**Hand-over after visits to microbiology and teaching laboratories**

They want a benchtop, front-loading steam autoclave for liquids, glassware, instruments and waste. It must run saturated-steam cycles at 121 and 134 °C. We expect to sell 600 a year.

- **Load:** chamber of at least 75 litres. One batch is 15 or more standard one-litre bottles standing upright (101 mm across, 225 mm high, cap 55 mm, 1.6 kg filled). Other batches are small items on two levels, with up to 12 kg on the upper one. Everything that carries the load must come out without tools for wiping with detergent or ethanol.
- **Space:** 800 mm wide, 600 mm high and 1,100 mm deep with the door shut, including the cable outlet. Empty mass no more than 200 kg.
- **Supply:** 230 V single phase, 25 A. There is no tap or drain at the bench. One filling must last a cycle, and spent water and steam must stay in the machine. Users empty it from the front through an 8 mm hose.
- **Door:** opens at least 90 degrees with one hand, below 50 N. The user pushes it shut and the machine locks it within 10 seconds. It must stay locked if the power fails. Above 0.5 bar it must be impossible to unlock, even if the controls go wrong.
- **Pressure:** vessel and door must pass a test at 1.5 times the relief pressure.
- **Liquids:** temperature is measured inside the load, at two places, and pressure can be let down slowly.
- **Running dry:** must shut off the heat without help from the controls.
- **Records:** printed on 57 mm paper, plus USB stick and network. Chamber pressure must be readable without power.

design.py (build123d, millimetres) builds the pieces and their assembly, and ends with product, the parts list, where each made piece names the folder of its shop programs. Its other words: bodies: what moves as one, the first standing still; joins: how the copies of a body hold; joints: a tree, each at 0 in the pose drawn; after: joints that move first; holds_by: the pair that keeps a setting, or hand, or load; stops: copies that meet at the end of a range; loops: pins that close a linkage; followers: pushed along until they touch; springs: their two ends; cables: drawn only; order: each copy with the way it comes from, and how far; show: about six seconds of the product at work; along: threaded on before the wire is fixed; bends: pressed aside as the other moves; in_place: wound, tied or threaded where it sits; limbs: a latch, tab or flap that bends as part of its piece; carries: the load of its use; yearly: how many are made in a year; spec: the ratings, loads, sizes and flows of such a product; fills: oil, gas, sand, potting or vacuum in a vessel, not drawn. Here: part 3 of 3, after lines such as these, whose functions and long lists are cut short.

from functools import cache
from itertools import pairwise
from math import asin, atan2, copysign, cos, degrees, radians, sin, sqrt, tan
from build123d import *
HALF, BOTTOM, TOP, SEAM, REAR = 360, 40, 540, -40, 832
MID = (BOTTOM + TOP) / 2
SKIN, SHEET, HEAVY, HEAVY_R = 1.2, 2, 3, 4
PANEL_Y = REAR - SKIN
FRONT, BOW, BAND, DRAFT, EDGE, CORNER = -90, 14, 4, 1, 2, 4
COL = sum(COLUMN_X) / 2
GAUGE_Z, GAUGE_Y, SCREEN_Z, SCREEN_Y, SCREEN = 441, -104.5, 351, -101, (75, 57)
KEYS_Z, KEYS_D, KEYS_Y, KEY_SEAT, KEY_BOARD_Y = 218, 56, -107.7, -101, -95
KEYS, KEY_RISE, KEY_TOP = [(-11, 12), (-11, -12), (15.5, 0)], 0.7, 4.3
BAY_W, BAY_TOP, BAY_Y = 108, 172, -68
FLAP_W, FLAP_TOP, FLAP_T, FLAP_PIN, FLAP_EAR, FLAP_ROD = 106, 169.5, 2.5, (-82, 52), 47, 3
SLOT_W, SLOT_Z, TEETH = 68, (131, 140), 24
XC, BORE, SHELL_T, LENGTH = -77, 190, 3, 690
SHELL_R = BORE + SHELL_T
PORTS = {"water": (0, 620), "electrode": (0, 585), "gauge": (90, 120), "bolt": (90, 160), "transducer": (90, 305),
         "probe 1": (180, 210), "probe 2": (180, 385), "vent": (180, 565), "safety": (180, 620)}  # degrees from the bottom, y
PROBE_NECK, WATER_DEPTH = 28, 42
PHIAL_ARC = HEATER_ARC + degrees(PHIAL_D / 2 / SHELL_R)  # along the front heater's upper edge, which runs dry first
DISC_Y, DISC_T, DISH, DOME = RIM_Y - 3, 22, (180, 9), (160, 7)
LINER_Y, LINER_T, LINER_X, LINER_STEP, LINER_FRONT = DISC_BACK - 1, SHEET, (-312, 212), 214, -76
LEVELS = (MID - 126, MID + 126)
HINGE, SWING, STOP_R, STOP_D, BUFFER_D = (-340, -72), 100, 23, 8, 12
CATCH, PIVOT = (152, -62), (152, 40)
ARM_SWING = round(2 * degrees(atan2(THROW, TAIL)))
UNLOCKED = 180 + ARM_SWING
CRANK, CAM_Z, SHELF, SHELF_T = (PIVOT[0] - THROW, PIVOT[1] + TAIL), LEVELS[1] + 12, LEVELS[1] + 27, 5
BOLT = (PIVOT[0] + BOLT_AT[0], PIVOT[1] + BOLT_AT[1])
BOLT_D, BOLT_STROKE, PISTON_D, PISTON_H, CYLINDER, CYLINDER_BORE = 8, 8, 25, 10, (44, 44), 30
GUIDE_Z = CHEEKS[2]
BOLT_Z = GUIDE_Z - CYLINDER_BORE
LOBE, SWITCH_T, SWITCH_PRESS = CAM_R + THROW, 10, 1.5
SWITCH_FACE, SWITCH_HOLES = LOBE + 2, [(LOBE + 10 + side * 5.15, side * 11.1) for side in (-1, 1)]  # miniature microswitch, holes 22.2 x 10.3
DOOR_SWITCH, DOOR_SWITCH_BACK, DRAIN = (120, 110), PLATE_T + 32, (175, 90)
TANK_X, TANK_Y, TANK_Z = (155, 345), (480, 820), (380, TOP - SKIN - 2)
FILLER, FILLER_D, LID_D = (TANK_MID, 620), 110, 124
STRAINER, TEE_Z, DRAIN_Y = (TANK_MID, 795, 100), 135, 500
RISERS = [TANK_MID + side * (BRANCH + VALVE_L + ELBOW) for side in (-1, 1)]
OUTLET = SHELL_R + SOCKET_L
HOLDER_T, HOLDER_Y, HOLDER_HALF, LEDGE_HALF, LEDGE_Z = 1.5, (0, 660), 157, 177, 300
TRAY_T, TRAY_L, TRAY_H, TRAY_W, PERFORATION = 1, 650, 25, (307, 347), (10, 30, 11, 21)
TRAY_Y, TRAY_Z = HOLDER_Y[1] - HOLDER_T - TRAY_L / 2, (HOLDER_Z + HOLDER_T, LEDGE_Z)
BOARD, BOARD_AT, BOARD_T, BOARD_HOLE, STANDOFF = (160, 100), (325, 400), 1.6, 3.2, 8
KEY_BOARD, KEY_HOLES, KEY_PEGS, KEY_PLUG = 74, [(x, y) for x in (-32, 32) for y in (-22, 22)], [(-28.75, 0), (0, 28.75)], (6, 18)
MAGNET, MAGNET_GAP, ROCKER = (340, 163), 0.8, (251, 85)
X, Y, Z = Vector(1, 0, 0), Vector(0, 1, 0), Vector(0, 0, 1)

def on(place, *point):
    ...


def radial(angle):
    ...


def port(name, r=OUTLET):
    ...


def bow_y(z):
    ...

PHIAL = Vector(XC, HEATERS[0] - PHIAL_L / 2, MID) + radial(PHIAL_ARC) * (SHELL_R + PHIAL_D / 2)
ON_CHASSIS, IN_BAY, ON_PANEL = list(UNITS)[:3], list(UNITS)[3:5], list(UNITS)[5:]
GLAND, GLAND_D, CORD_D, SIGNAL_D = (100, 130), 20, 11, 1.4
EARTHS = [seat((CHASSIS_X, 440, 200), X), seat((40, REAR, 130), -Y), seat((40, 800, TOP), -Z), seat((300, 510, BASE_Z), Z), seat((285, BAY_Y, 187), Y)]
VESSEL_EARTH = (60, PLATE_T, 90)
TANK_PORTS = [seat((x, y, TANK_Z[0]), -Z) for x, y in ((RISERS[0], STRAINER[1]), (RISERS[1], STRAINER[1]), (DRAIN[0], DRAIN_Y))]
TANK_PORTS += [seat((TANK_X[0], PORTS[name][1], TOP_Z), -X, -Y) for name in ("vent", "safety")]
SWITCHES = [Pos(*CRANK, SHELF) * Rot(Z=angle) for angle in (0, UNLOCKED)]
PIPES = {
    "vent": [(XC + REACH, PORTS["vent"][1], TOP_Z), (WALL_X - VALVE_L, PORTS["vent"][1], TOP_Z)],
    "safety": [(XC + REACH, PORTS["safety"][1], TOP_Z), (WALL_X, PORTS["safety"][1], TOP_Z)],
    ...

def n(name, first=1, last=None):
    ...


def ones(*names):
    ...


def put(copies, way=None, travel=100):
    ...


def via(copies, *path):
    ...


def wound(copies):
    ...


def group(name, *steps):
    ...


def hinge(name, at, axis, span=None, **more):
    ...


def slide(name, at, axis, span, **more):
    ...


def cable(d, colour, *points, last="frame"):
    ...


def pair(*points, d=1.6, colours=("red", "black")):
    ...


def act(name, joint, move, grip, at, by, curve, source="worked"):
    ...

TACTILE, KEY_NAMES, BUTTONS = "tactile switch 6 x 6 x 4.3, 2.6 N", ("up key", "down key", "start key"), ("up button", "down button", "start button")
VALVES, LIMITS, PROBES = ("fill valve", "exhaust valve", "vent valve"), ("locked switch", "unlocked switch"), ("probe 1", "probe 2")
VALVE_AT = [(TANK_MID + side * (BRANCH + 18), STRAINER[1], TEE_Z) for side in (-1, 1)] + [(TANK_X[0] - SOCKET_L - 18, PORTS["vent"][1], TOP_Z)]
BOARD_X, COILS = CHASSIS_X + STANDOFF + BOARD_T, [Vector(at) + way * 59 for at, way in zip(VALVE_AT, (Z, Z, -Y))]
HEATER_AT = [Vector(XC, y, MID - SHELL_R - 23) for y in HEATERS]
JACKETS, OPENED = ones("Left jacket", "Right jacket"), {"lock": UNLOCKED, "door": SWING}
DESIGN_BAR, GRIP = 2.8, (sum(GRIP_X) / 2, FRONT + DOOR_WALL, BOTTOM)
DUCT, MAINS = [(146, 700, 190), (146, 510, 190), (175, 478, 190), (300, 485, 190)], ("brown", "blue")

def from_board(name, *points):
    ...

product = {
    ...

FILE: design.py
    "bodies": {
        "frame": ["Base-1"],
        "door": ones("Door disc", "Gasket", "Door liner", "Door pad", "Door cover", "Upper inlay", "Lower inlay", "Badge") + n("Door beam", 1, 4) + n("Door block", 1, 4)
                + n("Disc screw", 1, 4) + n("Stop pin", 1, 2) + n("Stop buffer", 1, 2) + n("Pin", 1, 4) + n("Pin clip", 1, 4) + n("Insert", 1, 4) + n("Cover screw", 1, 4) + n("Liner screw", 1, 8),
        "arms": n("Lock arm", 1, 2) + n("Bush", 3, 4) + n("Tie rod") + n("Tie screw", 1, 2), "lock": ones("Eccentric", "Motor shaft", "Set screw"),
        "bolt": ones("Pressure bolt", "Piston seal"), "door switch": n("Door button"), "flap": ones("Flap", "Flap magnet"), "power": n("Rocker"),
        "pointer": n("Gauge pointer"), "drain": ones("Drain nozzle", "Drain grip"), "lid": ones("Lid", "Dipstick", "Dipstick screw"),
        "small tray": n("Small tray"), "large tray": n("Large tray") + n("Bottle", 1, 2),
        **{name: n(piece, k) for names, piece in ((VALVES, "Valve plunger"), (LIMITS, "Limit button"), (BUTTONS, "Key button"), (PROBES, "Probe")) for k, name in enumerate(names, 1)}},
    "joins": [[copy, host, kind] for kind, pairs in {
        "weld": [(n("Foot boss", 1, 4), "Base-1"), (ones("Mouth ring", "Bolt guide", "Gutter rest") + n("Hinge lug", 1, 2) + n("Lock lug", 1, 4), "Front plate-1"),
                 (ones("Mouth ring", "Rear head", "Cradle") + n("Socket", 1, 9), "Shell-1"), (n("Socket", 10), "Rear head-1"), (n("Dam"), "Mouth ring-1"),
                 (n("Socket", 11, 13) + n("Tank leg", 1, 2) + n("Tank hood"), "Tank floor-1"), (n("Socket", 14, 15), "Tank hood-1"), (n("Flap bracket"), "Column chassis-1"),
                 *[(n("Door beam", k, k + 1), block) for k in (1, 3) for block in n("Door block", k, k + 1)]],
        # The inserts are set with heat; nuts, studs and standoffs are clinched; gasket and drain grip are pushed on by hand
        "press": [*[(n("Bush", k), host) for k, host in enumerate(n("Hinge lug", 1, 2) + n("Lock arm", 1, 2), 1)], (n("Gasket"), "Door disc-1"), (n("Drain grip"), "Drain nozzle-1"),
                  *[(n("Door beam", 2 * k - 1, 2 * k), f"Stop pin-{k}") for k in (1, 2)], (n("Insert", 1, 4), "Door cover-1"), (n("Insert", 5, 8), "Column cover-1"),
                  (n("Standoff", 1, 6), "Chassis-1"), (n("Clinch nut", 1, 5), "Cabinet-1"), (n("Base nut", 1, 6) + n("Clinch nut", 6, 21), "Base-1"), (n("Clinch nut", 22, 25), "Tank hood-1"),
                  *[(n("Earth stud", k), host) for k, host in enumerate(ones("Chassis", "Rear panel", "Cabinet", "Base", "Column chassis"), 1)]],
        "glue": [(ones("Upper inlay", "Lower inlay", "Badge"), "Door cover-1"), (n("Door pad"), "Door liner-1"), (JACKETS, "End pad-1"),
                 (n("Filler seal"), "Tank hood-1"), (n("Shield"), "Front plate-1"), (n("Flap magnet"), "Flap-1")],
        "clamp": [*[([f"Heater-{(k + 1) // 2}", "Shell-1"], f"Heater strap-{k}") for k in range(1, 7)], *[(JACKETS, strap) for strap in n("Jacket strap", 1, 2)],
                  *[(n("Sensing phial"), strap) for strap in n("Heater strap", 1, 2)]],
        # The fittings' nuts close ferrules on the tubes, and can be undone
        "crimp": [(["Fitting-1", "Elbow-1"], "Riser-1"), (["Fitting-2", "Elbow-2"], "Riser-2"), (["Fitting-3", "Drain valve-1"], "Drain pipe-1"),
                  (["Fitting-4", "Elbow-4"], "Vent pipe-1"), (["Fitting-5", "Elbow-5"], "Safety pipe-1"), (["Fitting-6"], "Cooling coil-1"),
                  (["Fitting-7", "Elbow-3"], "Water pipe-1"), (["Fitting-8", "Gauge-1"], "Gauge pipe-1"), (["Fitting-9", "Elbow-6"], "Bolt pipe-1")],
        "solder": [(n("Key switch", 1, 3), "Key board-1")], "snap": [(n("Power switch"), "Column chassis-1")],
        "rests": [(n("Tray holder"), "Shell-1"), (n("Gutter"), "Gutter rest-1"), (n("Bottle", 1, 2), "Large tray-1")]}.items() for copies, host in pairs for copy in copies],
    "joints": [
        # The crank is free to turn all round; in use the limit switches stop it at 0 and at UNLOCKED, and the bolt blocks it under pressure
        hinge("lock", (*CRANK, CAM_Z), Z), hinge("arms", (*PIVOT, MID), Z), hinge("door", (*HINGE, MID), -Z, [0, SWING], after={"lock": UNLOCKED}),
        slide("bolt", (*BOLT, BOLT_Z), Z, [0, BOLT_STROKE], holds_by="load"),
        *[slide(name, on(place, SWITCH_FACE, 0, -5.5), on(place, 1) - place.position, span) for name, place, span in zip(LIMITS, SWITCHES, ([-SWITCH_PRESS, 0.8], [0, SWITCH_PRESS + 0.8]))],
        *[slide(name, (COL + x, KEY_BOARD_Y - KEY_TOP, KEYS_Z + z), Y, [0, 0.3]) for name, (x, z) in zip(BUTTONS, KEYS)],
        slide("door switch", (DOOR_SWITCH[0], LINER_Y, DOOR_SWITCH[1]), Y, [-3, 2]),
        *[slide(name, at, way, [0, 8], holds_by=[f"Solenoid valve-{k}", f"Valve plunger-{k}"]) for k, (name, at, way) in enumerate(zip(VALVES, VALVE_AT, (Z, Z, -Y)), 1)],
        *[slide(name, (XC, TRAY_Y, z), -Y, [0, 680], after=OPENED, comes_out=True) for name, z in zip(("small tray", "large tray"), TRAY_Z)],
        *[{**hinge(name, port(name, OUTLET - PROBE_NECK).position, -Z, [0, 110]), "type": "cord", "holds_by": "hand", "after": OPENED} for name in PROBES],
        slide("lid", (*FILLER, TOP), Z, [0, 170], loose=True), hinge("flap", (COL, *FLAP_PIN), X, [0, 90], holds_by="hand"),  # its magnet keeps the flap shut
        hinge("power", (ROCKER[0], BAY_Y, ROCKER[1]), -X, [0, 14], after={"flap": 90}, holds_by=["Power switch-1", "Rocker-1"]),
        hinge("pointer", (COL, GAUGE_Y, GAUGE_Z), Y, [-54, 216], holds_by="load"),
        {**hinge("drain", (DRAIN[0], 0, DRAIN[1]), -Y, [0, 360], after=OPENED, holds_by=["Drain valve-1", "Drain nozzle-1"]), "type": "screw", "pitch": 1.5}],
    "loops": [{"between": ["arms", "lock"], "type": "slot", "at": (PIVOT[0], CRANK[1], LEVELS[1]), "axis": Z, "along": Y}],
    "followers": [*[{"joint": name, "between": [f"Limit button-{k}", "Eccentric-1"], "toward": -1} for k, name in enumerate(LIMITS, 1)],
                  *[{"joint": name, "between": [f"Key button-{k}", key], "toward": -1} for k, (name, key) in enumerate(zip(BUTTONS, KEY_NAMES), 1)],
                  {"joint": "door switch", "between": ["Door button-1", "Door liner-1"], "toward": -1}],
    "limbs": [{"name": name, "of": "Keypad-1", "box": [(x - 7, y - 7, 4), (x + 7, y + 7, 13)], "at": (COL + x + 7, KEYS_Y + 0.6, KEYS_Z + y), "axis": -Z, "range": [0, 2]}
              for name, (x, y) in zip(KEY_NAMES, KEYS)],
    "stops": [{"joint": joint, "at": at, "between": between} for joint, at, *between in (
        ("door", 0, "Gasket-1", "Mouth ring-1"), ("door", SWING, "Stop buffer-1", "Hinge lug-1"), ("bolt", 0, "Pressure bolt-1", "Cylinder-1"),
        ("bolt", BOLT_STROKE, "Pressure bolt-1", "Bolt guide-1"), ("flap", 0, "Flap-1", "Column chassis-1"), ("flap", 90, "Flap-1", "Flap bracket-1"),
        ("small tray", 0, "Small tray-1", "Tray holder-1"), ("large tray", 0, "Large tray-1", "Tray holder-1"))],
    "springs": [{"copy": "Bolt spring-1", "from": ["bolt", (*BOLT, BOLT_Z + PISTON_H)], "to": ["frame", (*BOLT, GUIDE_Z)]}],
    "bends": [["Gasket-1", "Mouth ring-1"]],
    # The cord goes to a wall isolator. Wires end in lugs and are tied into looms, and the thin grey one is the cut-out's capillary
    "cables": [
        cable(CORD_D, "black", (GLAND[0] + 150, REAR + 120, 5), (GLAND[0], REAR + 90, 95), (GLAND[0], REAR + 50, GLAND[1]), (GLAND[0], REAR + 28, GLAND[1]), (GLAND[0], PANEL_Y - 15, GLAND[1])),
        *pair((GLAND[0], PANEL_Y - 15, GLAND[1]), (100, 800, 150), (100, 805, 182), d=3.6, colours=MAINS),
        cable(3.6, "green", (GLAND[0], PANEL_Y - 15, GLAND[1]), (70, 800, 130), on(EARTHS[1], 0, 0, 6)),
        *pair((130, 805, 200), (146, 780, 200), *DUCT, (305, 420, 160), (284, 408, 150), d=3.6, colours=MAINS),
        cable(3.6, "brown", (284, 372, 150), (335, 340, 150), (340, 295, 150), (325, 280, 150)),
        cable(3.6, "brown", (325, 280, 130), (345, 330, 180), *[Vector(p) + Z * 10 for p in DUCT[::-1]], (146, 780, 250), (122, 810, 262)),
        cable(3.6, "brown", (122, 810, 278), (152, 780, 270), (152, 620, 170), (125, 535, 100), (0, 490, 62), HEATER_AT[2] + (20, 6, -12), HEATER_AT[2] + Y * 4),
        cable(3.6, "blue", (284, 408, 130), (312, 480, 130), (150, 490, 130), (0, 466, 62), HEATER_AT[2] + (20, -4, -12), HEATER_AT[2] - Y * 4),
        *[cable(3.6, colour, a + X * dx, a + (dx, 25, -14), b + (dx, -25, -14), b + X * dx) for a, b in pairwise(HEATER_AT) for colour, dx in zip(MAINS, (4, -4))],
        cable(1.5, "grey", (100, 794.8, 270), (140, 770, 200), (120, 600, 115), (70, 200, 100), PHIAL + (24, -35, -22), PHIAL + (10, -52, -10), PHIAL - Y * 35, PHIAL - Y * 15, PHIAL),
        cable(2, "brown", (284, 365, 130), (335, 330, 90), (325, 170, 92), (255, 40, 100), (248, -10, 86), (251, -51, 80)),
        cable(2, "brown", (251, -51, 90), (249, -10, 96), (258, 40, 108), (332, 170, 100), (345, 340, 200), (288, 360, 232)),
        cable(2, "blue", (284, 400, 130), (320, 385, 190), (288, 360, 242)), cable(2, "green", on(EARTHS[0], 0, 0, 6), (305, 400, 240), (288, 360, 252)),
        cable(3.6, "green", on(EARTHS[1], 0, 0, 6), (80, 790, 100), (145, 700, 150), (146, 500, 150), (180, 476, 155), (290, 485, 170), (285, 450, 195), on(EARTHS[0], 0, 0, 6)),
        cable(2.5, "green", on(EARTHS[1], 0, 0, 6), (40, 800, 200), (40, 800, 480), on(EARTHS[2], 0, 0, 6)),
        cable(2.5, "green", on(EARTHS[0], 0, 0, 6), (305, 470, 140), on(EARTHS[3], 0, 0, 8)),
        cable(2.5, "green", on(EARTHS[0], 0, 0, 6), (330, 420, 205), (335, 190, 200), (295, 10, 190), on(EARTHS[4], 0, 0, 8)),
        cable(2.5, "green", on(EARTHS[3], 0, 0, 8), (200, 500, 60), (90, 100, 60), Vector(VESSEL_EARTH) + Y * 2),
        *pair(*from_board("supply", (310, 330, 310), (288, 360, 275))), *pair(*from_board("relay", (340, 260, 200), (325, 240, 140))),
        *pair(*from_board("motor", (300, 180, 370), (200, 180, 420), (160, 228, 465), (CRANK[0], CRANK[1] + 97, SHELF + SHELF_T + 17))),
        *[wire for name, coil in zip(("fill", "exhaust"), COILS) for wire in pair(*from_board(name, (340, 440, 322), (346, 520, 300), (346, 630, 280), (346, 750, 260), (coil.X, 785, 245), coil + Z * 30, coil))],
        *pair(*from_board("vent", (305, 400, 460), (250, 430, 505), (150, 455, 515), (115, 485, 518), COILS[2])),
        *pair(*from_board("fan", (310, 410, 460), (250, 440, 495), (146, 460, 450), (136, 520, 430), (132, 700, 435), (110, 780, 440), (-200, 800, 480), (-240, 815, 480))),
        *pair(*from_board("electrode", (300, 475, 330), (150, 475, 200), (60, 560, 55), on(port("electrode"), 0, 0, 14)), d=SIGNAL_D),
        *[cable(3, "grey", *from_board(name, (250, PORTS[name][1] + 30, 510), (0, PORTS[name][1], 528), on(port(name), 0, 0, 18))) for name in PROBES],
        *[cable(2, "white", port(name, OUTLET - PROBE_NECK).position, on(port(name), 0, 0, -35), last=name) for name in PROBES],
        cable(4, "grey", *from_board("pressure", (255, 320, 495), (225, 305, 400), on(port("transducer"), 0, 0, 62))),
        *[wire for name, place, side in zip(("locked", "unlocked"), SWITCHES, (1, -1))
          for wire in pair(*from_board(name, (285, 185, 470), (240, 175, 440), (190, 178, 428),
                                   *[on(place, SWITCH_FACE + u, side * v, -5) for u, v in ((8, 48), (28, 14), (25, 0), (16, 0))]), d=SIGNAL_D)],
        *pair(*from_board("door", (285, 175, 400), (225, 130, 130), (DOOR_SWITCH[0], 80, DOOR_SWITCH[1]), (DOOR_SWITCH[0], DOOR_SWITCH_BACK, DOOR_SWITCH[1])), d=SIGNAL_D),
        cable(4, "grey", *from_board("keys", (320, 150, 330), (COL, -50, 235), (COL + KEY_PLUG[0], KEY_BOARD_Y + BOARD_T, KEYS_Z + KEY_PLUG[1]))),
        cable(4, "grey", *from_board("display", (315, 100, 380), (COL, -50, SCREEN_Z - 21), (COL, SCREEN_Y + 17, SCREEN_Z - 21))),
        cable(4, "grey", *from_board("printer", (325, 150, 300), (315, 20, 150), (COL, BAY_Y + SHEET + 46, 140))),
        cable(4, "grey", *from_board("usb", (305, 130, 250), (251, 10, 160), (251, BAY_Y + SHEET + 30, 135))),
        cable(4, "grey", *from_board("network", (295, 425, 470), (250, 448, 490), (140, 462, 470), (130, 520, 465), (120, 740, 470), (100, PANEL_Y - 36, 470)))],
    "order": [
        group("vessel", put(n("Mouth ring")), put(n("Dam"), Y), put(n("Front plate"), Y), put(n("Shell"), Y), put(n("Rear head"), Y), put(n("Socket", 1, 2) + n("Cradle"), -Z),
              put(n("Socket", 3, 5), X), put(n("Socket", 6, 9), Z), put(n("Socket", 10), Y), put(n("Hinge lug", 1, 2) + n("Gutter rest"), -Y), put(n("Lock lug", 1, 4) + n("Bolt guide"), Y),
              put(n("Bush", 1, 2), Z, 40), put(n("Heater", 1, 3), -Z, 150), put(n("Sensing phial"), radial(PHIAL_ARC)), wound(n("Heater strap", 1, 6)),
              put(n("Left jacket"), -X, 300), put(n("Right jacket"), X, 330), put(n("End pad"), Y), wound(n("Jacket strap", 1, 2)),
              group("door switch", put(ones("Door switch", "Door button")), put(n("Switch nut"), -Y)), put(["@door switch"], Y),
              put(ones("Test plug", "Earth screw"), Y), put(["Electrode-1", "Elbow-3"], -Z), put(ones("Transducer") + n("Fitting", 8, 9), X),
              put(n("Probe gland", 1, 2) + n("Probe", 1, 2) + n("Elbow", 4, 5), Z)),
        put(["@vessel"]),
        group("arms", put(n("Tie rod")), put(n("Lock arm", 1), -Z), put(n("Lock arm", 2), Z), put(n("Tie screw", 1), -Z), put(n("Tie screw", 2), Z), put(n("Bush", 3, 4), -Z, 40)),
        via(["@arms"], X * 8.5, Y * 160), put(n("Pin", 5, 6), Z, 60), put(n("Pin clip", 5, 6), Y, 100),
        group("drive", put(n("Motor bracket")), put(ones("Lock motor", "Motor shaft"), Z), put(n("Motor screw", 1, 4), -Z), put(n("Eccentric"), -Z), put(n("Set screw"), -X, 10),
              put(["Limit switch-1", "Limit button-1"], X), put(["Limit switch-2", "Limit button-2"], -X), put(n("Switch screw", 1, 4), -Z)),
        put(["@drive"], Z, 120), put(n("Bracket screw", 1, 2), Y, 30),
        group("bolt", put(n("Pressure bolt")), {"put": n("Piston seal"), "in_place": "opened"}, put(n("Bolt spring"), Z), put(n("Cylinder"), -Z)),
        via(["@bolt"], -Z * 16, X * 200), put(n("Cylinder screw", 1, 2), -Z), put(n("Elbow", 6), -Z),
        group("base", put(n("Base")), put(n("Foot boss", 1, 4), -Z), put(n("Earth stud", 4) + n("Base nut", 5, 6) + n("Clinch nut", 6, 13), -Z), put(n("Base nut", 1, 4), Y),
              put(n("Earth nut", 4) + n("Clinch nut", 14, 19), Z), put(n("Clinch nut", 20, 21), -Y),
              group("feet", put(n("Foot stem", 1, 4) + n("Foot pad", 1, 4)), put(n("Foot nut", 1, 4), Z)), put(["@feet"], -Z)),
        put(["@base"], -Z), put(n("Plate screw", 1, 4), -Y), via(n("Cradle screw", 1, 2), Z * 45, Y * 250),
        group("door", put(n("Door beam", 1) + n("Door beam", 3)), put(n("Door block", 1, 4), Z), put(n("Door beam", 2) + n("Door beam", 4), Z), put(n("Stop buffer", 1, 2), -Y),
              put(n("Stop pin", 1, 2), Z, 60), put(n("Door liner"), Y), put(n("Liner screw", 1, 8) + n("Door disc"), Y), put(n("Disc screw", 1, 4), -Y), put(n("Door pad"), -Y), put(n("Gasket"), Y)),
        via(n("Water pipe"), X * 209, Z * 520), put(ones("Vent pipe", "Safety pipe"), X, 300),
        group("reservoir", put(n("Tank floor")), put(n("Socket", 11, 13) + n("Tank leg", 1, 2), -Z), put(n("Fitting", 6), Z, 200), put(n("Cooling coil"), Z, 200),
              group("hood", put(n("Tank hood")), put(n("Clinch nut", 22, 25), Z)), put(["@hood"], Z, 200), put(n("Socket", 14, 15), -X), via(n("Safety valve"), X * 60, Z * 60), put(n("Filler seal"), Z),
              put(["Solenoid valve-3", "Valve plunger-3", "Fitting-5"], -X), put(n("Fitting", 4), -X), put(n("Fitting", 1, 3), -Z), put(n("Riser", 1, 2), -Z),
              group("valves", put(n("Strainer")), put(n("Tee"), Z), put(["Solenoid valve-1", "Valve plunger-1", "Fitting-7"], -X), put(["Solenoid valve-2", "Valve plunger-2"], X),
                    put(n("Elbow", 1), -X), put(n("Elbow", 2), X)), put(["@valves"], -Z)),
        via(["@reservoir"], X * 12, Z * 520), via(n("Deck screw", 1, 4), Z * 45, X * 250), via(n("Drain pipe"), -Z * 12, Y * 32, X * 250), put(ones("Drain valve", "Drain nozzle"), -Y),
        put(ones("Gauge pipe", "Bolt pipe"), X, 250),
        put(n("Shield"), -Y), put(n("Drain grip"), -Y), via(n("Gutter"), Z * 9, -Y * 150),
        put(n("Tray holder"), -Y, 700), put(n("Small tray"), -Y, 700), group("load", put(n("Large tray")), put(n("Bottle", 1, 2), Z)), put(["@load"], -Y, 700),
        put(["@door"], -Y, 150), put(n("Pin", 1, 4), Z, 60), put(n("Pin clip", 1, 4), -Y, 60),
        group("door cover", put(n("Door cover")), put(n("Insert", 1, 4), Y), put(ones("Upper inlay", "Lower inlay", "Badge"), -Y)),
        put(["@door cover"], -Y), via(n("Cover screw", 1, 2), Y * 38, -X * 120), via(n("Cover screw", 3, 4), Y * 38, X * 120),
        group("electrics", put(n("Chassis")), put(n("Standoff", 1, 6) + n("Earth stud", 1), -X), put(ones("Control board", "Earth nut", *ON_CHASSIS), X),
              put(n("Board screw", 1, 6), X), put(n("Unit screw", 1, 4) + n("Small screw", 1, 2), -X)),
        via(["@electrics"], Z * 32, X * 200), via(n("Deck screw", 5, 8), Z * 45, X * 150),
        group("column", put(n("Column chassis")), put(n("Flap bracket") + n("Earth stud", 5), -Y), put(ones("Power switch", "Rocker"), -Y), put(ones(*IN_BAY) + n("Earth nut", 5), Y),
              put(n("Unit screw", 5, 6) + n("Small screw", 3, 4), -Y),
              group("flap", put(n("Flap")), put(n("Flap magnet"), Y)), put(["@flap"], -Y), put(n("Flap rod"), X, 120),
              group("keys", put(n("Key board")), *[put(n("Key switch", k) + n("Key button", k), -Y) for k in (1, 2, 3)]),
              group("column cover", put(n("Column cover")), put(n("Insert", 5, 8) + ones("Display", "Screen", "Keypad"), Y), put(["@keys"], Y), put(n("Panel screw", 1, 8), Y),
                    put(ones("Gauge", "Gauge dial", "Gauge pointer", "Gauge window"), -Y), put(n("Gauge clamp"), Y)),
              put(["@column cover"], -Y), put(n("Cover screw", 5, 8), Y)),
        put(["@column"], -Y, 150), put(n("Column screw", 1, 3), X, 130),
        group("cabinet", put(n("Cabinet")), put(n("Clinch nut", 1, 5), -Y, 20), put(n("Earth stud", 3), Z), put(n("Earth nut", 3), -Z)),
        put(["@cabinet"], Y, 900), put(n("Cabinet screw", 1, 6), -Z, 20), put(n("Filler screw", 1, 4), Z, 20),
        group("rear", put(n("Rear panel")), put(ones(*ON_PANEL), -Y), put(n("Unit screw", 7, 10) + n("Small screw", 5, 8) + n("Earth stud", 2) + n("Cord gland"), Y),
              put(["Earth nut-2", "Gland nut-1"], -Y)),
        put(["@rear"], Y), put(n("Rear screw", 1, 7), Y),
        group("lid", put(n("Lid")), put(n("Dipstick"), -Z), put(n("Dipstick screw"), -Z, 20)), put(["@lid"], Z, 170)],
    "show": [{"move": {"lock": UNLOCKED}, "seconds": 0.8}, {"move": {"door": SWING}, "seconds": 1.2}, {"move": {"large tray": 280, "small tray": 150}, "seconds": 0.8},
             {"move": {"large tray": 0, "small tray": 0}, "seconds": 0.7}, {"move": {"door": 0, "probe 1": 110, "probe 2": 110}, "seconds": 1.1}, {"move": {"lock": 0}, "seconds": 0.7},
             {"move": {"start key": 2}, "seconds": 0.2}, {"move": {"start key": 0, "bolt": BOLT_STROKE, "pointer": 110}, "light": True, "seconds": 1}],
    "carries": [{"on": ["Small tray-1"], "newtons": 290}, {"on": ["Large tray-1"], "newtons": 150}],
    "fills": [{"in": "Tank floor-1", "of": "water", "litres": 8}],
    "spec": {
        "size": [2 * HALF, None, TOP], "volts": 230, "watts": 4500, "bar": DESIGN_BAR, "range_c": [15, 137], "hot": {copy: 160 for copy in n("Heater", 1, 3)},
        "wetted": ones("Shell", "Rear head", "Mouth ring", "Dam", "Door disc", "Gasket", "Tray holder", "Small tray", "Large tray"), "meets": ["water", "ethanol", "autoclave"],
        "mates": [["Socket-10", "G1/4"]],
        "loads": [{"in": "Shell-1", "bar": DESIGN_BAR}, {"on": "Door disc-1", "newtons": 34000, "way": -Y, "at": (XC, DISC_Y - DISH[1], MID)}],
        "work": [{"drive": "lock", "by": "motor", "out": "arms", "travel": ARM_SWING, "newtons": 20000, "rated": 7000}],
        "flows": [{"of": "water", "bar": 0.03, "in": (RISERS[0], STRAINER[1], TANK_Z[0] - 5), "out": port("water", SHELL_R + 5).position, "open": {"fill valve": 8}, "shut": {"fill valve": 0}, "bore": 4},
                  {"of": "steam", "bar": DESIGN_BAR, "in": port("water", SHELL_R + 5).position, "out": Vector(PIPES["coil"][-1]) - Z * 3, "open": {"exhaust valve": 8}, "shut": {"exhaust valve": 0}, "bore": 4},
                  {"of": "steam", "bar": DESIGN_BAR, "in": port("vent", SHELL_R + 5).position, "out": on(TANK_PORTS[3], 0, 0, 5), "open": {"vent valve": 8}, "shut": {"vent valve": 0}, "bore": 4}],
        "acts": [
            act("lift reservoir lid", "lid", (0, 170), "Lid-1", (*FILLER, TOP - 6), ["weight"], [[0, 0.5], [170, 0.5]]),
            act("open printer flap", "flap", (0, 90), "Flap-1", (COL, bow_y(SLOT_Z[0]) + FLAP_T, SLOT_Z[0] - 2), ["Flap magnet-1"], [[0, 5], [2, 0.5], [10, 0], [90, -0.3]]),
            act("switch on", "power", (0, 14), "Rocker-1", (ROCKER[0], BAY_Y - 5, ROCKER[1] + 7), ["bought rocker's spring"], [[0, 1], [6, 5], [8, -1], [14, 5]]),
            act("door open", "door", (0, SWING), "Door cover-1", GRIP, ["suction", ["Pin-1", "Bush-1"], ["Pin-2", "Bush-2"]], [[0, 30], [0.5, 12], [2, 2], [98, 2], [SWING, 10]]),
            act("drawer: small tray out", "small tray", (0, 300), "Small tray-1", (XC, TRAY_Y - TRAY_L / 2 + HOLDER_T, TRAY_Z[0] + TRAY_H - 2), [["Small tray-1", "Tray holder-1"]], [[0, 8], [3, 6], [300, 6]]),
            act("drawer: large tray out", "large tray", (0, 300), "Large tray-1", (XC, TRAY_Y - TRAY_L / 2 + TRAY_T, TRAY_Z[1] + TRAY_H - 2), [["Large tray-1", "Tray holder-1"]], [[0, 9], [3, 7], [300, 7]]),
            act("lower probe", "probe 1", (0, 110), "Probe-1", on(port("probe 1"), 0, 0, -50), ["stiffness of its lead"], [[0, 0.3], [110, 0.5]]),
            act("door close", "door", (SWING, 0), "Door cover-1", (150, FRONT - BOW - BAND, MID), ["back pressure of the gasket's lip and the door switch", ["Pin-1", "Bush-1"]],
                [[SWING, 2], [1, 2], [0.3, 8], [0, 25]]),
            act("key press", "start key", (0, 2), "Keypad-1", (COL + KEYS[2][0], KEYS_Y - KEY_RISE, KEYS_Z), ["bought tactile switch"], [[0, 0], [1.2, 3.5], [1.6, 2.5], [2, 4.5]]),
            act("open drain", "drain", (0, 360), "Drain grip-1", (DRAIN[0] + 13.5, -14, DRAIN[1]), ["bought valve's seat and O-ring"], [[0, 300], [20, 60], [360, 60]])]},
}
